Injection moulding firms need a small pneumatic gripper that takes the sprue out of the open mould and tells the robot whether it has it. A sprue left behind can damage the mould when it closes. The firms and the builders of their take-out robots order such grippers from a catalogue, often as urgent spares, so it must fit their present clamps, tubes and inputs without adapters.

The sprue stands square to the gripper's flat face and is held near the tips. The robot has one 3/2 valve for the gripper: air closes it, and venting must open it. Closing on nothing must give no signal. The air is dry and carries no oil. Each gripper must show its order number.

The maker is a small machine shop that builds automation tooling. Its mould tools must be plain two-part ones without slides, and one fitter assembles the product with a hand press.

| Need | Target or limit |
|---|---|
| Volume | 1,500 a year |
| Works cost | at most €65, sensor included |
| Grip at 5 bar | 28 N on each side, 4 mm inside the tips |
| Payload | 0.14 kg, at up to 20 m/s² |
| Sprue | 3 to 6 mm across, up to 1 mm off the gripper's axis |
| Size in any position, without lead | 110 x 45 x 15 mm |
| Mass, without free lead | at most 65 g |
| Main mount | 12 mm round clamp, at least 14 mm of straight grip |
| Second mount | three M4 threads: two 16 mm apart, the third on the centre line 26 mm ahead |
| Air | 4 to 5 bar, 4 x 2.5 mm tube |
| Signal | 24 V DC, NPN, 50 mA at most, 1 m lead |
| Surroundings | 5 to 50 °C; sprue surface up to 80 °C |
| Life | 2 million grips between seal changes |

**Design reasoning**

**What the sprue asks of the grip**

At 20 m/s² upward, a 0.14 kg sprue pulls with 0.14 x (9.8 + 20) = 4.2 N. With friction of 0.2, two faces at 28 N hold 2 x 28 x 0.2 = 11 N. Pivoting jaws open into a wedge, though, and on a 6 mm sprue each face leans 3.8 degrees on average. That leaves 2 x 28 x (0.2 - 0.066) = 7.5 N, which is still enough. Teeth across the faces add to it.

Parallel jaws would avoid the wedge but need two sliding guides beside a dirty mould. Two pivots are cheaper to make and to keep free, so the jaws swing.

**Finding 28 N in a thin block**

The jaws pivot 16.5 mm ahead of the point where air pushes their tails, and grip 35 mm beyond the pivot. A round cylinder is the obvious choice. In the full 15 mm of thickness, with 1.5 mm walls, it would be 12 mm across and give 57 N. After the return spring, (57 x 16.5 - 36 x 5) / 35 = 22 N is left before friction, which is too little. A tail 7 mm longer would make it up, but the stroke grows by 40% and the block takes all 15 mm, with nothing left for a label.

One piston on the centre line with a wedge between the tails could multiply its force. But it would tie the jaws to the centre line, and they would bend a sprue that stands 1 mm off it.

I therefore turn the cylinder across the block and make it oval, 18 x 10 mm, with two opposed pistons. The area is 8 x 10 + 78.5 = 158.5 mm², so each piston pushes with 79 N at 5 bar. The moment is 79 x 16.5 - 36 x 5 = 1,120 N mm. Friction and the tilting tail leave an estimated 980 N mm, or 28 N at 35 mm. The block is 13 mm thick, with 1.5 mm over the bore's flats.

**Letting the jaws find the sprue**

Both pistons share one chamber and nothing rigid links the jaws. They float until they meet the sprue where it stands, so an offset hardly bends it. The price is that the jaws don't centre it, and a sideways pull can shift a held sprue by up to 5 mm, until a jaw meets a stop. Whether the buyers' drop-off allows that is still to be asked.

**Opening on one valve**

One stainless compression spring lies across the nose, 5 mm ahead of the pivots, and pushes the jaws apart with 29 N open and 36 N closed. At the tails that is 29 x 5 / 16.5 = 8.8 N, which also sends the pistons home. I estimate the seal's drag at 2 N greased and 6 N dry. The spring should still win when the grease has gone, but with little to spare.

Opening ends when a heel on each jaw lands on its slot's floor. A jaw forced past the middle lands on the nose's tab, before its piston's seal can leave the closed bore.

**Sensing the sprue itself**

A switch on a piston looks simpler. But a 3 mm sprue holds that piston back by only 1.5 x 16.5 / 35 = 0.7 mm, and a 1 mm offset can take away 0.5 mm of it. With floating jaws that can't be trusted.

So one jaw carries a 3 mm steel lever, hinged near its root and standing 1.6 mm proud of the teeth at the tip. The sprue presses it flush, which takes about 1 N at the grip point. Its flag then moves from 1.9 to 0.7 mm from an inductive sensor. When the jaws close empty, the lever drops into a groove 2 mm deep in the other jaw and stays out.

The stop pin allows 4.5 degrees and flush needs 4, so the teeth carry the grip and not the lever.

**Metal, walls and pins**

The mass limit decides the jaws' material. The plain jaw weighs 7 g in aluminium. In steel it would weigh about 19 g and alone take the gripper from 56 to 68 g. Body and jaws are 7075-T6, hard anodised against wear.

The tail is 5 mm deep and 5.7 mm thick where it leaves the pivot, and sees 79 x 10.2 / 23.8 = 34 MPa. Its inner corner at the heel is drawn sharp, though. It needs a radius, and a fatigue sum with notch and anodising before release. Each pivot carries 79 + 36 + 28 = 143 N, or about 9 MPa on a hardened 3 mm dowel. The jaws run in 5.85 mm slots, whose walls take side loads; 0.1 mm of play is left after anodising.

**What 1,500 a year pays for**

The cost aim favours bar stock. A casting die at perhaps €20,000, spread over three years, would add over €4 to each body, and the bore, slots and threads would still need machining. The body is milled from four sides and its shank turned. The jaws are milled as flat profiles with the same tail and nearly the same heel and neck.

Pistons run to 3,000 a year, enough for a simple mould. They are acetal, cored from the pressure side. The seal's groove would need slides, so it is milled afterwards, which also removes the mould's seam under the seal. The nitrile seals are compression moulded. The lever is laser cut and its flag ground true to its holes, so the sensor should need no setting. The sensor's bracket is 0.5 mm stainless strip, bent twice.

Pins, screw, sensor and barb fitting are bought. The fitting's captive gasket seals on the shank's end.

**Air in, lead out**

Air enters by an M5 barb fitting in the end of the shank and runs down a 2 mm passage to the middle of the cylinder. Pads on the pistons keep a gap of about 1 mm open there. The sensor's lead leaves rearward and hangs free beside the body so that it can follow the jaw. It must be tied off on the robot.

**Assembly and seal changes**

Greased seals go on the pistons, and one piston enters from each side. The plain jaw and its dowel follow, then the opening spring. The sensor jaw, with lever, lever spring and pins already fitted, is pushed in against that spring until heel and boss rest on the slot's floor. A pointed slave pin holds it while the dowel is pressed in. Fitting, sensor, bracket, screw and label come last. Only small pins are pressed in, and the spring's 29 N can be held by hand, so one fitter with a hand press is enough.

The tails shut the pistons in, so a seal change means pressing out the dowels. It is bench work.

**Check against the brief**

- Volume: the processes suit 1,500 a year and need no slides in any mould.
- Works cost: served by bar stock, moulded pistons and bought standard parts; to be confirmed by quotes.
- Grip: 28 N by calculation, just the limit, with estimated friction; to be tested. A dry seal's 4 N more drag would cost 4 x 16.5 / 35 = 1.9 N, so the grease must be shown to last or the bore made longer. At 4 bar it falls to about 21 N.
- Payload: missed where the weight hangs well to one side; the rest to be tested. A straight pull is held by calculation, with 7.5 N against 4.2 N at 5 bar and about 5.6 N at 4 bar. But friction resists swinging with only 2 x 28 x 0.2 x 2.3 = 26 N mm, so a sprue whose centre of mass lies more than 6 mm from the jaws, or 4.6 mm at 4 bar, may tilt. A 6 mm sprue weighs only about 3 g per 100 mm, so most of the 0.14 kg is in the runners, usually further off than that. The jaws' tips must grip over a greater width, in notches across jaws and lever that hold the sprue by its shape, to be tested with the buyers' runners; this adds mass, for which 9 g is left. Width alone wouldn't do: the 15 mm limit on thickness allows friction at most 2 x 21 x 0.2 x 7.5 = 63 N mm at 4 bar, which 4.2 N uses up 15 mm from the jaws.
- Sprue: met. At the grip point the lever stands 4.4 mm off the axis when open, and a 6 mm sprue 1 mm off needs 4.0 mm.
- Size: met within 110 x 45 x 15 mm, at about 99 mm long and 13.1 mm thick with the label. The width is about 35 mm open and about 39 mm at worst, with one jaw open and the other on its inner stop.
- Mass: met, 56 g against 65 g.
- Mounts: met, with 15.5 mm of straight 12 mm shank against 14 mm, and the three M4 threads at 16 and 26 mm.
- Air: tube met by the 4 x 2.5 mm barb. Pressure met: even taken across the bore's full 18 mm, the wall over its flats sees 0.5 x 18² / (2 x 1.5²) = 36 MPa, against about 160 MPa in fatigue for bare 7075-T6, of which hard anodising may take half. Venting opens the jaws by calculation; to be tested, above all with a dry seal.
- Signal: met by the sensor's 12 to 24 V DC supply, 50 mA NPN output and 1 m lead. Switching, with a sprue and without, is to be tested: I estimate that the narrow flag is surely seen within 0.84 mm and surely lost beyond 1.7 mm, close to the 0.7 and 1.9 mm provided. The tolerances from hinge to sensor must first be worked out against these 0.14 and 0.2 mm.
- Surroundings: to be tested, above all the sensor beside a hot sprue.
- Life: to be tested, including a seal run dry, once the jaws' heel corners have their radius.
- Order number: a blank label is provided, to be printed for each order.

Two other points stay open. Loss of air drops the sprue. It could strike someone, and the gripper can't hold on by itself because venting has to open it, so the gripper's instructions must require the robot's interlocked guard to enclose the sprue's whole path from mould to drop-off. The buyers haven't yet been asked if theirs does. A sprue held more than about 12 mm inside the tips bears on the lever and its stop pin before it reaches the teeth, so the instructions must rule that out too.

**Tilting sprues**

The model that follows still has the narrow tips without notches, which hold up release. Still to be worked out are a notch that holds 3 mm and 6 mm sprues alike, how far each then presses the lever, since the sensor has little margin, and a way in for the stop pin, whose hole wider tips would cover.

design.py (build123d, millimetres) builds the pieces and their assembly, and ends with product, the parts list, where each made piece names the folder of its shop programs. Its other words: bodies: what moves as one, the first standing still; joins: how the copies of a body hold; joints: a tree, each at 0 in the pose drawn; flexible: thin and springy; stops: copies that meet at the end of a range; followers: pushed along until they touch; springs: their two ends; cables: drawn only; order: each copy with the way it comes from, and how far; show: about six seconds of the product at work; stands: false if it is held, hung or bolted down; mounted: what a wall, door or bench holds; part_of: the larger machine; yearly: how many are made in a year; spec: the ratings, loads, sizes and flows of such a product; drives: what moves each axis; tools: tool points with their payload.

FILE: design.py
"""Single-acting pneumatic sprue gripper with a part sensor, for a 12 mm clamp connector.

Air enters between two opposed oval pistons. They push the jaws' tails apart, which closes the tips,
and a spring in the nose opens them again. A sprue between the teeth presses a lever toward a proximity sensor.
"""
from math import acos, atan2, cos, degrees, hypot, pi, radians, sin, tan

from build123d import *


# Body: x from the block's rear face toward the tips, y and z from the shank's axis
BODY_L, BODY_W, BODY_T = 43, 26, 13
SIDE_CHAMFER, NOSE_CHAMFER, EDGE_BREAK = 1, 3, 0.2
TAB_X, TAB_W = 44, 6.5  # the nose's tab stops a jaw that is forced past the middle
SHANK_D, SHANK_L, SHANK_CHAMFER, SHANK_FILLET = 12, 16.5, 0.8, 0.2  # for a 12 mm clamp connector
SHANK_PLAY = 0.05  # room for the anodising
MOUNT_D, MOUNT_HOLES = 4, [(4, 8), (4, -8), (30, 0)]  # ISO metric M4 x 0.7, right through
PIVOT_X, PIVOT_Y, PIVOT_D, PIVOT_L = 33.5, 10, 3, 12
PIVOT_HOLE_D = 2.98  # the dowels are pressed into both cheeks
BORE_X, BORE_L, BORE_W = 17, 18, 10  # the oval cylinder
LEAD_IN, LEAD_IN_ANGLE = 0.3, 30  # at the mouths of the cylinder, the slots and the spring's hole
# Where a slot opens the cylinder's front end, the wall stands back to below the slot's floor. The seal's lip
# passes clear of the floor's edge, and a cone under it leads the lip into the closed bore
THROAT_D, THROAT_RELIEF, THROAT_Y = 9.5, 0.5, 7.8
SLOT_W = 5.85  # leaves the jaws 0.1 of side play after anodising
FLOOR_Y, FLOOR_ANGLE = 6.1, 14  # the slots' floor, beside the pivot; it rises toward the bore
SPRING_X, SPRING_HOLE_D = 38.5, 7
PORT_D, PORT_PITCH, PORT_DEPTH = 5, 0.8, 6  # ISO metric M5 x 0.8 air port
PORT_DRILL_DEPTH, PORT_CHAMFER, PASSAGE_D = 11, 0.3, 2
DRILL_POINT = 140  # the port's floor

# Jaws: x from the pivot toward the tip, y outward
JAW_T, JAW_L = 5.7, 38.6
JAW_HOLE_D = 3.05  # reamed, hard anodised and greased: 0.02 of play on the stock dowel
PLAIN_OPEN, SENSOR_OPEN = 4, 3  # how far each jaw stands turned out when it is open
BACK_Y, TAIL_L, TAIL_CHAMFER = 5.5, 23, (1.5, 1)
TAIL_Y, FLANK_X = 0.5, -6.3  # the face that the piston pushes
BOSS = [(-1.1, -3.5), (0.1, -3.5)]  # runs 0.1 off the slot's floor: pushed in on heel and boss, the jaw is in line for its pin
HEEL_X = (-5, -3.5)  # the heel's flat lands on the slot's floor and ends the opening
NECK, NECK_ANGLE = (1.2, -2.3), -3.5  # the opening spring's seat, square to it when the jaws are open
NECK_FILLET = 1.6
TEETH_ANGLE, TOOTH_PITCH, TOOTH_DEPTH = 6, 1, 0.3
PLAIN_ROOT, PLAIN_TEETH, PLAIN_TIP_Y, PLAIN_TIP_CHAMFER = (12, -7.8), 26, 0.6, 1.3
RELIEF_W, RELIEF_DEPTH, RELIEF_START = 3.6, 2, 1.5  # takes the lever when the jaws close empty
SENSOR_ROOT, SENSOR_TEETH, SENSOR_TIP_CHAMFERS = (11.8, -8.4), 25, (1.1, 0.9)
SHOULDER_X, SHOULDER_CHAMFER, RIM_Y = 6.5, 1, 2.8
RECESS_X, RECESS_Y = (15.7, 34.9), 2.3  # locates the sensor
WINDOW_X, WINDOW_Y = (28.5, 34), 0.5  # keeps the aluminium away from the sensing face
SLIT_W, SLIT_Y, SLIT_END_X = 3.3, -2.5, 27.5  # the lever's slit, with room for the sheet's tolerance and both coats; ahead of its end the jaw is a fork
SLIT_SAW_D = 40  # the slit runs out toward the root on this circle
HINGE, HINGE_D, STOP, STOP_D, SPRING_PIN_L = (14.7, -5.3), 3, (35.7, -2.4), 2, 6
SPRING_PIN_GRIP = 0.03  # the slotted pins are 0.3 or more oversize when free, and are drawn nearly as fitted
SCREW, SCREW_D, SCREW_PITCH, SCREW_L = (19, -0.2), 3, 0.5, 6
POCKET_FLOOR, POCKET_D = (23.5, 1.1), 2.1  # the lever spring's pocket, square to the teeth

# Detection lever, in the sensor jaw's coordinates
LEVER_T, LEVER_ROOT, LEVER_ANGLE, LEVER_CHAMFER, LEVER_FILLET = 3, (12, -8.4), 2.5, 1, 0.5
LEVER_ROUND = 1  # both edges that the sprue meets
LEVER_EYE, LEVER_WAIST = (16, -2.9), (28, -3.9)  # the back stays 0.3 off the slit's floor
FLAG_X, FLAG_Y = 28.7, 0.4  # the ground edge that the sensor sees
LEVER_SPRING_L, LEVER_SEAT_W = 5.5, 3  # the spring as fitted, and its notch
LEVER_HOLE_D, LEVER_STOP_HOLE_D = 3.1, 3.7  # the stop pin's play lets the lever sink below the teeth, which then carry the grip

# Piston and seal: z from the pads outward
PISTON_L, PISTON_PLAY, PISTON_WALL, PISTON_DRAFT = 9.45, 0.25, 1.5, 0.5
PAD_D, PAD_H, PAD_Y = 2, 0.5, 3.2  # keep the inlet open between the pistons
GROOVE_Z, GROOVE_W, GROOVE_R = 1.7, 2.5, 3.2  # milled, so that no mould seam lies under the seal
CROWN_R, CROWN_H, CROWN_W = 8, 1.75, 5.4
SEAL_W, SEAL_HEEL_R, SEAL_LIP_R, SEAL_GRIP_R = 2.3, 4.65, 5.1, 2.9  # stretched 5% on the groove; the lips are squeezed 18%
SEAL_BEVEL, SEAL_NOSE_W = (0.2, 0.35), 0.5  # each lip is bevelled back to a nose, which takes the mould's seam and seals nothing
SEAL_HOLLOW_W, SEAL_HOLLOW_DEPTH = 0.4, 1.1

# Springs: wire, outside diameter, active coils, free length
OPENING_SPRING = (0.9, 6.3, 10, 23.5)  # 3.6 N/mm: 29 N open, 36 N closed
LEVER_SPRING = (0.25, 1.8, 10, 7.2)  # 0.9 N/mm: the lever trips at 0.8 to 1.8 N

# Sensor and its bracket
SENSOR_L, SENSOR_W, SENSOR_BOSS_L, SENSOR_BOSS_W, LEAD_D = 19, 5.5, 1.5, 4.4, 2.9
BRACKET_T, BRACKET_R, BRACKET_X = 0.5, 0.5, (16, 28.3)
FLANGE_PRELOAD = 3.5  # degrees that the flange is bent further than it is drawn, so that it springs 0.2 on the sensor
FLANGE_ROOM, FLANGE_LEAN = 0.2, 5  # the flange clears the sensor at its bend and leans in, so that only its edge presses
FOOT_Y, FOOT_FILLET, FOOT_HOLE_D, SIGHT_HOLE_D = -3.7, 1.5, 3.4, 2.5  # the foot lies on the jaw's far face
FOOT_SLOT_L = 4.2  # lets the bracket be pushed home on the sensor before the screw is tightened
FLANGE_Y, FLANGE_CHAMFER, SCALLOP, SCALLOP_R = 4.5, 1, (24.1, 4), 2.5

# Stock barb fitting for 4 x 2.5 tube, with its gasket: z from the hexagon's seat outward
HEX_AF, HEX_CORNERS, HEX_L, HEX_CHAMFER, FITTING_BORE = 7, 8, 2.5, 0.2, 1.8
BARB_L, BARB_D, BARB_NECK_D, BARB_TIP_D, BARB_PITCH, BARB_LAND, BARB_BACK = 7, 3.5, 2.9, 2.6, 2.5, 0.3, 0.3
STUD_L, STUD_CHAMFER, STUD_NECK_D, STUD_NECK_L = 4, 0.4, 4, 0.7  # ISO metric M5 x 0.8, tightened to 1 N m
GASKET_D, GASKET_T = 7.8, 0.5  # snug on the neck and captive behind the thread; its steel ring takes the fitting's torque
BEAD_D, BEAD_T = 6.9, 0.6  # its rubber bead is squeezed 17% on a land 0.65 wide round the port's chamfer

LABEL_X, LABEL_W, LABEL_R, LABEL_T = 17.7, 15, 1, 0.1


def turned(point, angle, origin=(0, 0)):
    """A point turned by an angle and shifted to an origin."""
    c, s = cos(radians(angle)), sin(radians(angle))
    return origin[0] + point[0] * c - point[1] * s, origin[1] + point[0] * s + point[1] * c


def on_slope(start, angle, x):
    """The point at x on the line that leaves start at an angle."""
    return x, start[1] + (x - start[0]) * tan(radians(angle))


def neck_corner(root):
    """Where the neck meets the root face, which is square to the teeth."""
    gap = turned((NECK[0] - root[0], NECK[1] - root[1]), -NECK_ANGLE)[1]
    return turned((0, gap / cos(radians(TEETH_ANGLE - NECK_ANGLE))), TEETH_ANGLE, root)


def piston_y(jaw_angle):
    """How far out a piston's pads stand when its crown touches the tail."""
    a = radians(jaw_angle)
    return PIVOT_Y - (CROWN_R - TAIL_Y + (PIVOT_X - BORE_X) * sin(a)) / cos(a) + CROWN_R - PISTON_L


def swing(root, open_angle):
    """How far a jaw turns until its root lands on the nose's tab."""
    return open_angle + degrees(acos((TAB_X - PIVOT_X) / hypot(*root)) + atan2(root[1], root[0]))


def spring_seat_y(open_angle):
    return on_slope(turned(NECK, open_angle, (PIVOT_X, PIVOT_Y)), NECK_ANGLE + open_angle, SPRING_X)[1]


ON_Z = (Align.CENTER, Align.CENTER, Align.MIN)
AXIS_Z = BODY_T / 2
LEAD_IN_DEPTH = LEAD_IN / tan(radians(LEAD_IN_ANGLE))
THROAT_X = BORE_X + BORE_L / 2 + THROAT_RELIEF - THROAT_D / 2
PISTON_PARTING = GROOVE_Z + GROOVE_W / 2
PIVOTS = [(PIVOT_X, -PIVOT_Y), (PIVOT_X, PIVOT_Y)]
FACE_HOLES = [(MOUNT_HOLES, MOUNT_D, EDGE_BREAK), (PIVOTS, PIVOT_HOLE_D, LEAD_IN)]
SLOT_FLOOR = [on_slope((PIVOT_X, FLOOR_Y), -FLOOR_ANGLE, x) for x in (BORE_X + BORE_L / 2 - 2, TAB_X)]
OPENING_SPRING_L = spring_seat_y(PLAIN_OPEN) + spring_seat_y(SENSOR_OPEN)
LEVER_SEAT = turned((0, -LEVER_SPRING_L), TEETH_ANGLE, POCKET_FLOOR)
STOP_ARM = (STOP[0] - HINGE[0], STOP[1] - HINGE[1])
LEVER_SWING = degrees((LEVER_STOP_HOLE_D - STOP_D - SPRING_PIN_GRIP) / hypot(*STOP_ARM))
LEVER_STOP_HOLE = turned(STOP_ARM, -LEVER_SWING / 2, HINGE)
SENSOR_CENTRE = (sum(RECESS_X) / 2, RECESS_Y + SENSOR_W / 2, (SENSOR_W - JAW_T) / 2)
BRACKET_WALL_Y, BRACKET_GAP = RECESS_Y + SENSOR_W, SENSOR_W + FLANGE_ROOM
SIGHT_HOLE = (SCALLOP[0], SENSOR_CENTRE[1])


def body_half_outline():
    """The block from above, from its rear corner to the tab."""
    y = BODY_W / 2
    return [(0, y), (BODY_L - NOSE_CHAMFER, y), (BODY_L, y - NOSE_CHAMFER), (BODY_L, TAB_W / 2), (TAB_X, TAB_W / 2)]


def make_body():
    half = body_half_outline()
    core_r = (PORT_D - PORT_PITCH) / 2
    with BuildPart() as body:
        # block, with its long edges and its nose chamfered
        with BuildSketch(Plane.YZ) as section:
            Rectangle(BODY_W, BODY_T)
            chamfer(section.vertices(), SIDE_CHAMFER)
        extrude(amount=TAB_X)
        with BuildSketch(Plane.XZ) as side:
            Rectangle(TAB_X, BODY_T, align=(Align.MIN, Align.CENTER))
            chamfer(side.vertices().group_by(Axis.X)[-1], NOSE_CHAMFER)
            chamfer(side.vertices().group_by(Axis.X)[0], EDGE_BREAK)
        extrude(amount=BODY_W, both=True, mode=Mode.INTERSECT)
        with BuildSketch():
            Polygon(*[(x, -y) for x, y in half], *half[::-1], align=None)
        extrude(amount=BODY_T, both=True, mode=Mode.INTERSECT)
        # shank
        with BuildSketch(Plane.YZ):
            Circle((SHANK_D - SHANK_PLAY) / 2)
        extrude(amount=-SHANK_L)
        chamfer(body.edges().filter_by(GeomType.CIRCLE).sort_by(Axis.X)[0], SHANK_CHAMFER)
        fillet(body.edges().filter_by(GeomType.CIRCLE).sort_by(Axis.X)[-1], SHANK_FILLET)
        # oval cylinder, with a lead-in at each mouth
        with BuildSketch(Plane.XZ), Locations((BORE_X, 0)):
            SlotOverall(BORE_L, BORE_W)
        extrude(amount=BODY_W, both=True, mode=Mode.SUBTRACT)
        for way in (1, -1):
            for depth, wider in ((0, 2 * LEAD_IN), (LEAD_IN_DEPTH, 0)):
                with BuildSketch(Plane.XZ.offset(way * (BODY_W / 2 - depth))), Locations((BORE_X, 0)):
                    SlotOverall(BORE_L + wider, BORE_W + wider)
            loft(ruled=True, mode=Mode.SUBTRACT)
        # jaw slots
        with BuildSketch():
            Polygon(*SLOT_FLOOR, (TAB_X, BODY_W), (SLOT_FLOOR[0][0], BODY_W), align=None)
            mirror(about=Plane.XZ)
        extrude(amount=SLOT_W / 2, both=True, mode=Mode.SUBTRACT)
        # the opening spring's hole
        with BuildSketch(Plane.XZ), Locations((SPRING_X, 0)):
            Circle(SPRING_HOLE_D / 2)
        extrude(amount=BODY_W, both=True, mode=Mode.SUBTRACT)
        # on each side: the seal's throat, and the lead-ins for the spring and the jaw
        for way in (1, -1):
            with BuildSketch(Plane(origin=(THROAT_X, way * THROAT_Y, 0), x_dir=(-1, 0, 0), z_dir=(0, -way, 0))) as throat:
                Circle(THROAT_D / 2)
            extrude(amount=3 * THROAT_RELIEF, taper=LEAD_IN_ANGLE, mode=Mode.SUBTRACT)
            extrude(throat.sketch, amount=THROAT_Y - BODY_W, mode=Mode.SUBTRACT)
            with BuildSketch(Plane(origin=(SPRING_X, way * BODY_W / 2, 0), x_dir=(-1, 0, 0), z_dir=(0, -way, 0))):
                Circle(SPRING_HOLE_D / 2 + LEAD_IN)
            extrude(amount=2 * LEAD_IN_DEPTH, taper=LEAD_IN_ANGLE, mode=Mode.SUBTRACT)
            with BuildSketch(Plane.YZ.offset(BORE_X)), Locations(Location((way * BODY_W / 2, 0), way * 90)):
                Trapezoid(SLOT_W + 2 * LEAD_IN, 2 * LEAD_IN_DEPTH, 90 - LEAD_IN_ANGLE, align=(Align.CENTER, Align.MIN))
            extrude(amount=TAB_X - BORE_X, mode=Mode.SUBTRACT)
        # air port and passage
        point = (core_r - PASSAGE_D / 2) / tan(radians(DRILL_POINT / 2))
        with BuildSketch(), Locations((-SHANK_L, 0)):
            Polygon((0, 0), (SHANK_L + BORE_X, 0), (SHANK_L + BORE_X, PASSAGE_D / 2), (PORT_DRILL_DEPTH + point, PASSAGE_D / 2),
                    (PORT_DRILL_DEPTH, core_r), (PORT_DEPTH, core_r), (PORT_DEPTH, PORT_D / 2), (PORT_CHAMFER, PORT_D / 2),
                    (0, PORT_D / 2 + PORT_CHAMFER), align=None)
        revolve(axis=Axis.X, mode=Mode.SUBTRACT)
        # mounting and pivot holes, countersunk on both faces
        for face in (Plane.XY.offset(AXIS_Z), Plane(origin=(0, 0, -AXIS_Z), x_dir=(1, 0, 0), z_dir=(0, 0, -1))):
            for places, d, sink in FACE_HOLES:
                with Locations(face), Locations(*places):
                    CounterSinkHole(d / 2, d / 2 + sink, counter_sink_angle=90)
    return body.part


def jaw_outline(open_angle, root, finger):
    """Tail, heel, boss and neck, which both jaws share, then the finger's corners from its root round to its back."""
    heel = [turned(on_slope((0, FLOOR_Y - PIVOT_Y), -FLOOR_ANGLE, x), -open_angle) for x in HEEL_X]
    corner = neck_corner(root)
    with BuildSketch(mode=Mode.PRIVATE) as outline:
        Polygon((-TAIL_L + TAIL_CHAMFER[0], BACK_Y), (-TAIL_L, BACK_Y - TAIL_CHAMFER[1]), (-TAIL_L, TAIL_Y), (FLANK_X, TAIL_Y),
                *heel, *BOSS, NECK, corner, root, *finger, align=None)
        fillet([outline.vertices().sort_by_distance(p)[0] for p in (NECK, corner)], NECK_FILLET)
    return outline.sketch


def plain_jaw_outline():
    finger = [on_slope(PLAIN_ROOT, TEETH_ANGLE, JAW_L), (JAW_L, PLAIN_TIP_Y - PLAIN_TIP_CHAMFER), (JAW_L - PLAIN_TIP_CHAMFER, PLAIN_TIP_Y), (0, BACK_Y)]
    return jaw_outline(PLAIN_OPEN, PLAIN_ROOT, finger)


def sensor_jaw_outline():
    inner, outer = SENSOR_TIP_CHAMFERS
    tip = on_slope(SENSOR_ROOT, TEETH_ANGLE, JAW_L - inner)
    finger = [tip, (JAW_L, tip[1] + inner), (JAW_L, RIM_Y - outer), (JAW_L - outer, RIM_Y), (SHOULDER_X, RIM_Y),
              (SHOULDER_X, BACK_Y - SHOULDER_CHAMFER), (SHOULDER_X - SHOULDER_CHAMFER, BACK_Y)]
    return jaw_outline(SENSOR_OPEN, SENSOR_ROOT, finger)


def tooth_gaps(root, count):
    """A row of 90 degree vees along the gripping edge."""
    with BuildSketch(mode=Mode.PRIVATE) as gaps:
        with Locations(*[turned((k * TOOTH_PITCH, 0), TEETH_ANGLE, root) for k in range(1, count + 1)]):
            RegularPolygon(TOOTH_DEPTH, 4, rotation=TEETH_ANGLE)
    return gaps.sketch


def make_plain_jaw():
    outline, gaps = plain_jaw_outline(), tooth_gaps(PLAIN_ROOT, PLAIN_TEETH)
    teeth = Plane(origin=PLAIN_ROOT, x_dir=turned((1, 0), TEETH_ANGLE), z_dir=turned((0, 1), TEETH_ANGLE))
    with BuildPart() as jaw:
        extrude(outline, amount=JAW_T / 2, both=True)
        extrude(gaps, amount=JAW_T, both=True, mode=Mode.SUBTRACT)
        with BuildSketch(teeth), Locations((RELIEF_START + JAW_L / 2, 0)):
            SlotOverall(JAW_L, RELIEF_W)
        extrude(amount=RELIEF_DEPTH, both=True, mode=Mode.SUBTRACT)
        Hole(JAW_HOLE_D / 2)
        chamfer([e for e in jaw.edges(Select.LAST) if e.is_closed], LEAD_IN)
    return jaw.part


def make_sensor_jaw():
    outline, gaps = sensor_jaw_outline(), tooth_gaps(SENSOR_ROOT, SENSOR_TEETH)
    with BuildPart() as jaw:
        extrude(outline, amount=JAW_T / 2, both=True)
        extrude(gaps, amount=JAW_T, both=True, mode=Mode.SUBTRACT)
        # the sensor's recess and window
        with BuildSketch():
            for (x0, x1), y in ((RECESS_X, RECESS_Y), (WINDOW_X, WINDOW_Y)):
                with Locations((x0, y)):
                    Rectangle(x1 - x0, BACK_Y, align=Align.MIN)
        extrude(amount=JAW_T, both=True, mode=Mode.SUBTRACT)
        # pivot; the lever's two pins and the bracket's screw go in from the far face
        Hole(JAW_HOLE_D / 2)
        chamfer([e for e in jaw.edges(Select.LAST) if e.is_closed], LEAD_IN)
        for place, d in ((HINGE, HINGE_D), (STOP, STOP_D), (SCREW, SCREW_D)):
            with Locations(Location((*place, -JAW_T / 2), (180, 0, 0))):
                CounterSinkHole(d / 2, d / 2 + LEAD_IN, counter_sink_angle=90)
        # the lever's slit, with a lead-in along its mouth
        with BuildSketch():
            with Locations((HINGE[0], SLIT_Y)):
                Rectangle(JAW_L, SLIT_SAW_D / 2, align=(Align.MIN, Align.MAX))
                Circle(SLIT_SAW_D / 2, align=(Align.CENTER, Align.MAX))
            with Locations((SLIT_END_X, SLIT_Y)):
                Rectangle(JAW_L, 2 * BACK_Y, align=Align.MIN)
        extrude(amount=SLIT_W / 2, both=True, mode=Mode.SUBTRACT)
        with BuildSketch(Plane(origin=turned((-1, 0), TEETH_ANGLE, SENSOR_ROOT), x_dir=(0, 0, 1), z_dir=turned((1, 0), TEETH_ANGLE))):
            RegularPolygon(SLIT_W / 2 + LEAD_IN, 4)
        extrude(amount=JAW_L, mode=Mode.SUBTRACT)
        # the lever spring's pocket
        with BuildSketch(Plane(origin=LEVER_SEAT, z_dir=turned((0, 1), TEETH_ANGLE))):
            Circle(POCKET_D / 2)
        extrude(amount=LEVER_SPRING_L, mode=Mode.SUBTRACT)
    return jaw.part


def lever_outline(stock=0):
    """The lever from above, with grinding stock on its flag."""
    tip = on_slope(LEVER_ROOT, LEVER_ANGLE, JAW_L - LEVER_CHAMFER)
    with BuildSketch(mode=Mode.PRIVATE) as outline:
        Polygon(LEVER_ROOT, tip, (JAW_L, tip[1] + LEVER_CHAMFER), (JAW_L, FLAG_Y + stock), (FLAG_X, FLAG_Y + stock),
                LEVER_WAIST, LEVER_EYE, (LEVER_ROOT[0], LEVER_EYE[1]), align=None)
        fillet(outline.vertices(), LEVER_FILLET)
        with Locations(Location(LEVER_SEAT, TEETH_ANGLE)):
            Rectangle(LEVER_SEAT_W, LEVER_SPRING_L, align=(Align.CENTER, Align.MIN), mode=Mode.SUBTRACT)
    return outline.sketch


def make_detection_lever():
    outline = lever_outline()
    with BuildPart() as lever:
        extrude(outline, amount=LEVER_T / 2, both=True)
        # the long edges are rounded
        with BuildSketch(Plane(origin=LEVER_ROOT, x_dir=turned((0, 1), LEVER_ANGLE), z_dir=turned((1, 0), LEVER_ANGLE))):
            Rectangle(2 * LEVER_ROUND, 2 * LEVER_T)
            RectangleRounded(2 * LEVER_T, LEVER_T, LEVER_ROUND, align=(Align.MIN, Align.CENTER), mode=Mode.SUBTRACT)
        extrude(amount=JAW_L, both=True, mode=Mode.SUBTRACT)
        for place, d in ((HINGE, LEVER_HOLE_D), (LEVER_STOP_HOLE, LEVER_STOP_HOLE_D)):
            with Locations(place):
                Hole(d / 2)
    return lever.part


def piston_moulding():
    """The piston before its groove is cut."""
    straight, top = BORE_L - BORE_W, PISTON_L - CROWN_H
    with BuildPart() as piston:
        # drafted both ways from the middle of the groove
        with BuildSketch(Plane.XY.offset(PISTON_PARTING)) as waist:
            SlotCenterToCenter(straight, BORE_W - PISTON_PLAY)
        extrude(amount=top - PISTON_PARTING, taper=PISTON_DRAFT)
        extrude(waist.sketch, amount=PAD_H - PISTON_PARTING, taper=PISTON_DRAFT)
        chamfer(piston.edges().group_by(Axis.Z)[0], LEAD_IN)
        # the crown, on which the tail rocks
        with BuildSketch(Plane.XZ):
            with Locations((0, PISTON_L)):
                Circle(CROWN_R, align=(Align.CENTER, Align.MAX))
                Rectangle(BORE_L, CROWN_H, align=(Align.CENTER, Align.MAX), mode=Mode.INTERSECT)
        extrude(amount=CROWN_W / 2, both=True)
        # cored out from the pressure side
        with BuildSketch(Plane.XY.offset(PAD_H)):
            SlotCenterToCenter(straight, 2 * (GROOVE_R - PISTON_WALL))
        extrude(amount=top - PISTON_WALL - PAD_H, taper=PISTON_DRAFT, mode=Mode.SUBTRACT)
        fillet(piston.edges(Select.LAST).group_by(Axis.Z)[-1], PISTON_WALL / 2)
        with BuildSketch(), Locations((0, PAD_Y), (0, -PAD_Y)):
            Circle(PAD_D / 2)
        extrude(amount=PAD_H)
    return piston.part


def make_piston():
    moulding = piston_moulding()
    with BuildPart() as piston:
        add(moulding)
        with BuildSketch(Plane.XY.offset(GROOVE_Z)):
            SlotOverall(BORE_L, BORE_W)
            SlotCenterToCenter(BORE_L - BORE_W, 2 * GROOVE_R, mode=Mode.SUBTRACT)
        extrude(amount=GROOVE_W, mode=Mode.SUBTRACT)
    return piston.part


def make_piston_seal():
    straight = BORE_L - BORE_W
    middle = (SEAL_GRIP_R + SEAL_LIP_R + GROOVE_R + SEAL_HEEL_R) / 4
    back, edge_z = SEAL_BEVEL
    inner, outer = SEAL_GRIP_R + back, SEAL_LIP_R - back
    with BuildPart() as seal:
        with BuildSketch(Plane.YZ.offset(straight / 2)) as cup:
            Polygon((SEAL_GRIP_R, edge_z), (inner, 0), (inner + SEAL_NOSE_W, 0), (middle - SEAL_HOLLOW_W / 2, SEAL_HOLLOW_DEPTH),
                    (middle + SEAL_HOLLOW_W / 2, SEAL_HOLLOW_DEPTH), (outer - SEAL_NOSE_W, 0), (outer, 0), (SEAL_LIP_R, edge_z),
                    (SEAL_HEEL_R, SEAL_W), (GROOVE_R, SEAL_W), align=None)
        revolve(axis=Axis((straight / 2, 0, 0), (0, 0, -1)), revolution_arc=180)
        extrude(cup.sketch, amount=-straight / 2)
        extrude(cup.sketch.rotate(Axis((straight / 2, 0, 0), (0, 0, 1)), 180), amount=straight / 2)
        mirror(about=Plane.YZ)
    return seal.part


def coil(spring, length):
    wire, outside = spring[:2]
    with BuildPart() as tube:
        with BuildSketch():
            Circle(outside / 2)
            Circle(outside / 2 - wire, mode=Mode.SUBTRACT)
        extrude(amount=length)
    return tube.part


def make_opening_spring():
    return coil(OPENING_SPRING, OPENING_SPRING_L)


def make_lever_spring():
    return coil(LEVER_SPRING, LEVER_SPRING_L)


def make_sensor_bracket():
    """In the sensor jaw's x and y; z = 0 is the face that lies on the jaw."""
    x0, x1 = BRACKET_X
    bend, radii = (BRACKET_WALL_Y - BRACKET_R, BRACKET_GAP - BRACKET_R), (BRACKET_R, BRACKET_R + BRACKET_T)
    inner, outer = [(bend[0] + r, bend[1] + r * tan(radians(45 + FLANGE_LEAN / 2))) for r in radii]
    lower, upper = [turned((FLANGE_Y - bend[0], r), FLANGE_LEAN, bend) for r in radii]
    flange = Plane(origin=(0, *bend), x_dir=(1, 0, 0), z_dir=(0, *turned((0, 1), FLANGE_LEAN))).offset(BRACKET_R)
    with BuildPart() as bracket:
        with BuildSketch(Plane.YZ.offset(x0)) as section:
            Polygon((FOOT_Y, -BRACKET_T), (outer[0], -BRACKET_T), outer, upper, lower, inner, (BRACKET_WALL_Y, 0), (FOOT_Y, 0), align=None)
            inside, outside = section.vertices().group_by(Axis.X)[-2:]
            fillet(outside, BRACKET_R + BRACKET_T)
            fillet([section.vertices().sort_by_distance(v)[0] for v in inside], BRACKET_R)
        extrude(amount=x1 - x0)
        fillet(bracket.edges().filter_by(Axis.Z).group_by(Axis.Y)[0], FOOT_FILLET)
        chamfer(bracket.edges().filter_by(Axis(flange.origin, flange.z_dir)).group_by(Axis.Y)[0], FLANGE_CHAMFER)
        with BuildSketch(flange), Locations((SCALLOP[0], SCALLOP[1] - bend[0])):
            Circle(SCALLOP_R)
        extrude(amount=BRACKET_T, mode=Mode.SUBTRACT)
        with BuildSketch():
            with Locations(SCREW):
                SlotOverall(FOOT_SLOT_L, FOOT_HOLE_D, rotation=90)
            with Locations(SIGHT_HOLE):
                Circle(SIGHT_HOLE_D / 2)
        extrude(amount=-BRACKET_T, mode=Mode.SUBTRACT)
    return bracket.part


def barb_profile():
    """Radius and z along the barb, from its tip to the hexagon."""
    tip = HEX_L + BARB_L
    points = [(BARB_TIP_D / 2, tip)]
    for ridge in (tip - BARB_PITCH, tip - 2 * BARB_PITCH):
        points += [(BARB_D / 2, ridge + BARB_LAND), (BARB_D / 2, ridge), (BARB_NECK_D / 2, ridge - BARB_BACK)]
    return points + [(BARB_NECK_D / 2, HEX_L)]


def make_barb_fitting():
    with BuildPart() as fitting:
        Cylinder(HEX_CORNERS / 2, HEX_L, align=ON_Z)
        chamfer(fitting.edges().filter_by(GeomType.CIRCLE), HEX_CHAMFER)
        with BuildSketch():
            RegularPolygon(HEX_AF / 2, 6, major_radius=False)
        extrude(amount=HEX_L, mode=Mode.INTERSECT)
        with BuildSketch(Plane.XZ):
            Polygon((0, HEX_L), *barb_profile()[::-1], (0, HEX_L + BARB_L), align=None)
            Polygon((0, -STUD_L), (PORT_D / 2 - STUD_CHAMFER, -STUD_L), (PORT_D / 2, STUD_CHAMFER - STUD_L), (PORT_D / 2, -STUD_NECK_L),
                    (STUD_NECK_D / 2, -STUD_NECK_L), (STUD_NECK_D / 2, 0), (0, 0), align=None)
        revolve(axis=Axis.Z)
        Hole(FITTING_BORE / 2)
    return fitting.part


def make_label():
    with BuildPart() as label:
        with BuildSketch():
            RectangleRounded(LABEL_W, LABEL_W, LABEL_R)
        extrude(amount=LABEL_T)
    return label.part


def make_sensor():
    """Inductive switch; its sensing face looks along -y at the +x end, and the lead leaves by the boss."""
    with BuildPart() as sensor:
        Box(SENSOR_L, SENSOR_W, SENSOR_W)
        fillet(sensor.edges().filter_by(Axis.X).group_by(Axis.Y)[-1], BRACKET_R)
        fillet(sensor.edges().group_by(Axis.X)[0], EDGE_BREAK)
        with BuildSketch(Plane.YZ.offset(-SENSOR_L / 2)):
            RectangleRounded(SENSOR_BOSS_W, SENSOR_BOSS_W, BRACKET_R)
        extrude(amount=-SENSOR_BOSS_L)
        fillet(sensor.edges().group_by(Axis.X)[0], 2 * EDGE_BREAK)
    return sensor.part


def make_pivot_pin():
    with BuildPart() as pin:
        Cylinder(PIVOT_D / 2, PIVOT_L, align=ON_Z)
        chamfer(pin.edges().filter_by(GeomType.CIRCLE), LEAD_IN)
    return pin.part


def spring_pin(d):
    """ISO 8752 slotted pin as fitted: its wall is a fifth of its diameter."""
    wall = d / 5
    with BuildPart() as pin:
        Cylinder((d + SPRING_PIN_GRIP) / 2, SPRING_PIN_L)
        chamfer(pin.edges().filter_by(GeomType.CIRCLE), wall / 3)
        Hole(d / 2 - wall)
        Box(d, wall / 3, SPRING_PIN_L, align=(Align.MIN, Align.CENTER, Align.CENTER), mode=Mode.SUBTRACT)
    return pin.part


def make_hinge_pin():
    return spring_pin(HINGE_D)


def make_stop_pin():
    return spring_pin(STOP_D)


def make_bracket_screw():
    """DIN 967 pan head screw, whose collar is its washer."""
    head_d, head_h, head_round, collar_d, collar_t, tip_chamfer = 5.6, 2.35, 1.2, 7.5, 0.7, 0.3
    cross_l, cross_w, cross_depth = 3, 0.7, 1.4
    with BuildPart() as screw:
        Cylinder(head_d / 2, head_h, align=ON_Z)
        fillet(screw.edges().sort_by(Axis.Z)[-1], head_round)
        Cylinder(collar_d / 2, collar_t, align=ON_Z)
        with Locations((0, 0, -SCREW_L)):
            Cylinder(SCREW_D / 2, SCREW_L, align=ON_Z)
        chamfer(screw.edges().sort_by(Axis.Z)[0], tip_chamfer)
        with BuildSketch(Plane.XY.offset(head_h)):
            Rectangle(cross_l, cross_w)
            Rectangle(cross_w, cross_l)
        extrude(amount=-cross_depth, mode=Mode.SUBTRACT)
    return screw.part


def make_gasket():
    with BuildPart() as gasket:
        Cylinder(GASKET_D / 2, GASKET_T)
        Cylinder(BEAD_D / 2, BEAD_T)
        Hole(STUD_NECK_D / 2)
    return gasket.part


def on_sensor_jaw(x, y, z=0):
    return [*turned((x, y), SENSOR_OPEN, PIVOTS[1]), AXIS_Z + z]


def on_plain_jaw(x, y, z=0):
    return [*turned((x, -y), -PLAIN_OPEN, PIVOTS[0]), AXIS_Z - z]


if __name__ == "__main__":
    piston, seal, pivot_pin = make_piston(), make_piston_seal(), make_pivot_pin()
    plain_side = Location((*PIVOTS[0], AXIS_Z), (180, 0, PLAIN_OPEN))
    sensor_side = Location((*PIVOTS[1], AXIS_Z), (0, 0, SENSOR_OPEN))
    piston_places = [Location((BORE_X, -piston_y(PLAIN_OPEN), AXIS_Z), (90, 0, 0)), Location((BORE_X, piston_y(SENSOR_OPEN), AXIS_Z), (-90, 0, 0))]
    assembly = Compound(children=[
        Location((0, 0, AXIS_Z)) * make_body(),  # Body-1
        Location((LABEL_X, 0, BODY_T)) * make_label(),  # Label-1
        Location((-SHANK_L - GASKET_T / 2, 0, AXIS_Z), (0, -90, 0)) * make_gasket(),  # Gasket-1
        Location((-SHANK_L - GASKET_T, 0, AXIS_Z), (0, -90, 0)) * make_barb_fitting(),  # Barb fitting-1
        *[place * piston for place in piston_places],  # Piston
        *[place * Location((0, 0, GROOVE_Z + GROOVE_W - SEAL_W)) * seal for place in piston_places],  # Piston seal
        *[Location((*place, AXIS_Z - PIVOT_L / 2)) * pivot_pin for place in PIVOTS],  # Pivot pin
        Location((SPRING_X, -spring_seat_y(PLAIN_OPEN), AXIS_Z), (-90, 0, 0)) * make_opening_spring(),  # Opening spring-1
        plain_side * make_plain_jaw(),  # Plain jaw-1
        sensor_side * make_sensor_jaw(),  # Sensor jaw-1
        sensor_side * make_detection_lever(),  # Detection lever-1
        sensor_side * Location((*LEVER_SEAT, 0), (-90, -TEETH_ANGLE, 0)) * make_lever_spring(),  # Lever spring-1
        sensor_side * Location(HINGE) * make_hinge_pin(),  # Hinge pin-1
        sensor_side * Location(STOP) * make_stop_pin(),  # Stop pin-1
        sensor_side * Location(SENSOR_CENTRE) * make_sensor(),  # Sensor-1
        sensor_side * Location((0, 0, -JAW_T / 2)) * make_sensor_bracket(),  # Sensor bracket-1
        sensor_side * Location((*SCREW, -JAW_T / 2 - BRACKET_T), (180, 0, 0)) * make_bracket_screw(),  # Bracket screw-1
    ])

# 158.5 mm2 at 5 bar is 79 N on each tail, 16.5 behind the pivot. Less the friction and the spring's 36 N
# at 5 ahead of it, that is 1 N m, or 28 N on a sprue 35 from the pivot and about 26 N at the very tips.
# Vented, the spring pushes each piston home with 8.8 N at least; its seal drags an estimated 2 N greased and 6 N dry.
# Nothing but the air links the jaws: they float, and settle on the sprue where it stands in the mould.
# The sensor is sure to be on within 1.2 and off beyond 2.0 of its standard plate. The 3 mm flag gives an estimated
# 0.7 to 0.85 of that: on within 0.84, off beyond 1.7. The flag stands 1.9 off at rest, and 0.7 off when a sprue
# at the tips has pressed the lever flush with the teeth (4 degrees); on its stop it still clears the case by 0.3.
AIR_BAR, GRIP_N, GRIP_X = 5, 28, 35
PISTON_N = round(((BORE_L - BORE_W) * BORE_W + pi * BORE_W ** 2 / 4) * AIR_BAR / 10)
PLAIN_SWING, SENSOR_SWING = swing(PLAIN_ROOT, PLAIN_OPEN), swing(SENSOR_ROOT, SENSOR_OPEN)
PLAIN_STROKE = piston_y(PLAIN_OPEN - PLAIN_SWING) - piston_y(PLAIN_OPEN)
SENSOR_STROKE = piston_y(SENSOR_OPEN - SENSOR_SWING) - piston_y(SENSOR_OPEN)
OUTWARD = [*turned((0, 1), SENSOR_OPEN), 0]
INWARD = [*turned((0, -1), SENSOR_OPEN + TEETH_ANGLE), 0]
DURALUMIN = "aluminium 7075-T6"
HARD_ANODISED = "#9c8b62 anodised aluminium"
FITTING = "miniature barb fitting M5 x 0.8 for 4 x 2.5 tube, hexagon 7, with captive gasket"

product = {
    "name": "Pneumatic sprue gripper with part sensor",
    "yearly": 1500,
    "pieces": {
        "Body": {"folder": "body", "material": DURALUMIN, "finish": HARD_ANODISED,
                 "threads": [{"male": False, "d": PORT_D, "pitch": PORT_PITCH, "from": [-SHANK_L, 0, 0], "to": [PORT_DEPTH - SHANK_L, 0, 0]}]},
        "Plain jaw": {"folder": "plain_jaw", "material": DURALUMIN, "finish": HARD_ANODISED},
        "Sensor jaw": {"folder": "sensor_jaw", "material": DURALUMIN, "finish": HARD_ANODISED},
        "Piston": {"folder": "piston", "material": "acetal (POM)", "finish": "black plastic"},
        "Piston seal": {"folder": "piston_seal", "material": "rubber NBR", "finish": "black rubber"},
        "Opening spring": {"folder": "opening_spring", "material": "stainless steel 304", "finish": "stainless steel"},  # hard-drawn spring wire
        "Detection lever": {"folder": "detection_lever", "material": "steel DC01", "finish": "zinc steel"},
        "Lever spring": {"folder": "lever_spring", "material": "stainless steel 304", "finish": "stainless steel"},  # hard-drawn spring wire
        "Sensor bracket": {"folder": "sensor_bracket", "material": "stainless steel 304", "finish": "stainless steel", "flexible": True},  # half-hard strip
        "Label": {"folder": "label", "material": "PET", "finish": "white plastic"},
        "Sensor": {"bought": "inductive proximity sensor E2S-W13, 12 to 24 V DC, NPN 50 mA, 1.6 mm, with 1 m three-core lead",
                   "material": "PBT-GF30", "finish": "#3a3836 plastic", "grams": 2},  # about 8 g with the whole of its lead
        "Barb fitting": {"bought": FITTING, "material": "brass C360", "finish": "nickel",
                         "threads": [{"male": True, "d": PORT_D, "pitch": PORT_PITCH, "from": [0, 0, -STUD_NECK_L], "to": [0, 0, -STUD_L]}]},
        "Gasket": {"bought": FITTING, "material": "rubber NBR", "finish": "black rubber"},  # rubber on a steel ring
        "Pivot pin": {"bought": "ISO2338 3x12"},  # ordered hardened, as ISO 8734 3 m6 x 12, which has the same sizes
        "Hinge pin": {"bought": "slotted spring pin ISO 8752 3 x 6", "material": "spring steel", "finish": "blackened steel"},
        "Stop pin": {"bought": "slotted spring pin ISO 8752 2 x 6", "material": "spring steel", "finish": "blackened steel"},
        "Bracket screw": {"bought": "pan head screw with collar DIN 967 M3 x 6, with locking patch", "material": "bolt steel 23MnB4", "finish": "zinc steel",
                          "threads": [{"male": True, "d": SCREW_D, "pitch": SCREW_PITCH, "from": [0, 0, 0], "to": [0, 0, -SCREW_L]}]},
    },
    "bodies": {
        "body": ["Body-1"],
        "plain piston": ["Piston-1", "Piston seal-1"],
        "sensor piston": ["Piston-2", "Piston seal-2"],
        "plain jaw": ["Plain jaw-1"],
        "sensor jaw": ["Sensor jaw-1", "Hinge pin-1", "Stop pin-1", "Lever spring-1", "Sensor-1", "Sensor bracket-1", "Bracket screw-1"],
        "lever": ["Detection lever-1"],
    },
    "joins": [
        ["Pivot pin-1", "Body-1", "press"], ["Pivot pin-2", "Body-1", "press"],
        ["Hinge pin-1", "Sensor jaw-1", "press"], ["Stop pin-1", "Sensor jaw-1", "press"],
        ["Sensor bracket-1", "Sensor-1", "clamp"], ["Label-1", "Body-1", "glue"],
    ],
    "joints": [
        {"name": "plain piston", "type": "slide", "on": "body", "moves": "plain piston", "at": [BORE_X, -PISTON_L / 2, AXIS_Z], "axis": [0, -1, 0], "range": [0, PLAIN_STROKE]},
        {"name": "sensor piston", "type": "slide", "on": "body", "moves": "sensor piston", "at": [BORE_X, PISTON_L / 2, AXIS_Z], "axis": [0, 1, 0], "range": [0, SENSOR_STROKE]},
        {"name": "plain jaw", "type": "hinge", "on": "body", "moves": "plain jaw", "at": on_plain_jaw(0, 0), "axis": [0, 0, 1], "range": [0, PLAIN_SWING]},
        {"name": "sensor jaw", "type": "hinge", "on": "body", "moves": "sensor jaw", "at": on_sensor_jaw(0, 0), "axis": [0, 0, -1], "range": [0, SENSOR_SWING]},
        {"name": "lever", "type": "hinge", "on": "sensor jaw", "moves": "lever", "at": on_sensor_jaw(*HINGE), "axis": [0, 0, 1], "range": [0, LEVER_SWING]},
    ],
    "followers": [
        {"joint": "plain jaw", "between": ["Plain jaw-1", "Piston-1"], "toward": -1},
        {"joint": "sensor jaw", "between": ["Sensor jaw-1", "Piston-2"], "toward": -1},
    ],
    "stops": [
        # The pistons' pads stand 0.05 apart as the heels land; either may meet first, within the mouldings' tolerance.
        {"joint": "plain piston", "at": 0, "between": ["Piston-1", "Piston-2"]},
        {"joint": "sensor piston", "at": 0, "between": ["Piston-2", "Piston-1"]},
        {"joint": "plain jaw", "at": 0, "between": ["Plain jaw-1", "Body-1"]},
        {"joint": "sensor jaw", "at": 0, "between": ["Sensor jaw-1", "Body-1"]},
        {"joint": "plain jaw", "at": PLAIN_SWING, "between": ["Plain jaw-1", "Body-1"]},
        {"joint": "sensor jaw", "at": SENSOR_SWING, "between": ["Sensor jaw-1", "Body-1"]},
        {"joint": "lever", "at": 0, "between": ["Detection lever-1", "Stop pin-1"]},
        {"joint": "lever", "at": LEVER_SWING, "between": ["Detection lever-1", "Stop pin-1"]},
    ],
    "springs": [
        {"copy": "Opening spring-1", "from": ["plain jaw", [SPRING_X, -spring_seat_y(PLAIN_OPEN), AXIS_Z]], "to": ["sensor jaw", [SPRING_X, spring_seat_y(SENSOR_OPEN), AXIS_Z]]},
        {"copy": "Lever spring-1", "from": ["lever", on_sensor_jaw(*LEVER_SEAT)], "to": ["sensor jaw", on_sensor_jaw(*POCKET_FLOOR)]},
    ],
    "drives": [
        # The speed is an estimate. Both pistons share one chamber and one valve, and can't be set apart or held part way
        {"joint": "plain piston", "by": ["Body-1", "Piston-1"], "rated": PISTON_N, "peak": PISTON_N, "speed": 70, "brake": False},
        {"joint": "sensor piston", "by": ["Body-1", "Piston-2"], "rated": PISTON_N, "peak": PISTON_N, "speed": 70, "brake": False},
    ],
    "tools": [{"on": "Plain jaw-1", "at": on_plain_jaw(*on_slope(PLAIN_ROOT, TEETH_ANGLE, GRIP_X)), "payload_kg": 0.14}],
    # Air: 4 to 5 bar from the robot's 3/2 valve, by a 4 mm tube on the barb; it drives both pistons. Venting opens the jaws.
    # Rail: 12 to 24 V DC, 13 mA, from the robot's controller, which also holds the stop circuit.
    # Sensor: one three-core lead; brown to plus, blue to 0 V, black (NPN, 50 mA at most) to the robot's "sprue held" input.
    # The lead is potted into the sensor and hangs free beside the body, to be tied off on the robot; 65 mm of its 1000 are drawn
    "cables": [{"d": LEAD_D, "finish": "black rubber", "through": [
        ["sensor jaw", on_sensor_jaw(SENSOR_CENTRE[0] - SENSOR_L / 2 - SENSOR_BOSS_L, *SENSOR_CENTRE[1:]), [-1, 0, -0.15]],
        ["sensor jaw", [39, 17.4, 3.6], [-1, 0.25, -0.35]],
        ["body", [18, 22.9, 1.5], [-1, 0.28, 0]],
        ["body", [0, 27.7, 1.5], [-1, 0.22, 0]],
        ["body", [-16, 29.2, 1.5], [-1, 0, 0]],
    ]}],
    "order": [
        {"put": ["Body-1"]},
        # each seal is greased and stretched over its piston's inner land
        {"group": "plain piston", "steps": [{"put": ["Piston-1"]}, {"put": ["Piston seal-1"], "from": [0, 1, 0], "travel": 8}]},
        {"put": ["@plain piston"], "from": [0, -1, 0], "travel": 20},
        {"group": "sensor piston", "steps": [{"put": ["Piston-2"]}, {"put": ["Piston seal-2"], "from": [0, -1, 0], "travel": 8}]},
        {"put": ["@sensor piston"], "from": [0, 1, 0], "travel": 20},
        # each jaw's pivot hole, cheeks and tail are greased before it goes in
        {"put": ["Plain jaw-1"], "from": [0, -1, 0], "travel": 20},
        {"put": ["Pivot pin-1"], "from": [0, 0, 1], "travel": 20},
        {"put": ["Opening spring-1"], "from": [0, 1, 0], "travel": 25},
        {"group": "sensor jaw", "steps": [
            {"put": ["Sensor jaw-1"]},
            {"put": ["Lever spring-1"], "from": INWARD, "travel": 15},
            {"put": ["Detection lever-1"], "from": INWARD, "travel": 15},
            {"put": ["Hinge pin-1", "Stop pin-1"], "from": [0, 0, -1], "travel": 10},
        ]},
        # the jaw is pushed onto its heel and boss against the opening spring and held by a pointed slave pin, which the dowel drives out
        {"put": ["@sensor jaw"], "from": [0, 1, 0], "travel": 20},
        {"put": ["Pivot pin-2"], "from": [0, 0, 1], "travel": 20},
        {"put": ["Barb fitting-1", "Gasket-1"], "from": [-1, 0, 0], "travel": 12},
        {"put": ["Sensor-1"], "from": OUTWARD, "travel": 12},
        {"put": ["Sensor bracket-1"], "from": OUTWARD, "travel": 18},
        {"put": ["Bracket screw-1"], "from": [0, 0, -1], "travel": 12},
        {"put": ["Label-1"], "from": [0, 0, 1], "travel": 8},
    ],
    "show": [
        {"move": {"plain piston": 2.3, "sensor piston": 1.8}, "seconds": 1},
        {"move": {"plain piston": 2.65, "sensor piston": 2.15, "lever": 4}, "seconds": 0.5},
        {"move": {"lever": 4}, "seconds": 1},
        {"move": {"plain piston": 0, "sensor piston": 0, "lever": 0}, "seconds": 1},
        {"move": {"plain piston": 3.25, "sensor piston": 2.75}, "seconds": 1.25},
        {"move": {"plain piston": 0, "sensor piston": 0}, "seconds": 1.25},
    ],
    "spec": {
        "size": [98.8, 35.4, 13], "grams": 56, "volts": 24,
        "mates": [["Body-1", "M4"]],
        "flows": [{"of": "air", "bar": AIR_BAR, "in": [-SHANK_L - GASKET_T - HEX_L - BARB_L + 1, 0, AXIS_Z], "out": [BORE_X, 0, AXIS_Z], "bore": 1}],
        "work": [{"drive": f"{side} piston", "by": "fluid", "out": f"{side} jaw", "travel": 11, "newtons": GRIP_N * GRIP_X, "rated": PISTON_N} for side in ("plain", "sensor")],
        "loads": [{"in": "Body-1", "bar": AIR_BAR},
                  {"on": "Plain jaw-1", "newtons": GRIP_N, "way": [0, -1, 0], "at": on_plain_jaw(*on_slope(PLAIN_ROOT, TEETH_ANGLE, GRIP_X))},
                  {"on": "Sensor jaw-1", "newtons": GRIP_N, "way": [0, 1, 0], "at": on_sensor_jaw(*on_slope(SENSOR_ROOT, TEETH_ANGLE, GRIP_X))}],
    },
    "stands": False, "mounted": ["Body-1"], "part_of": "take-out robot of an injection moulding machine",
}
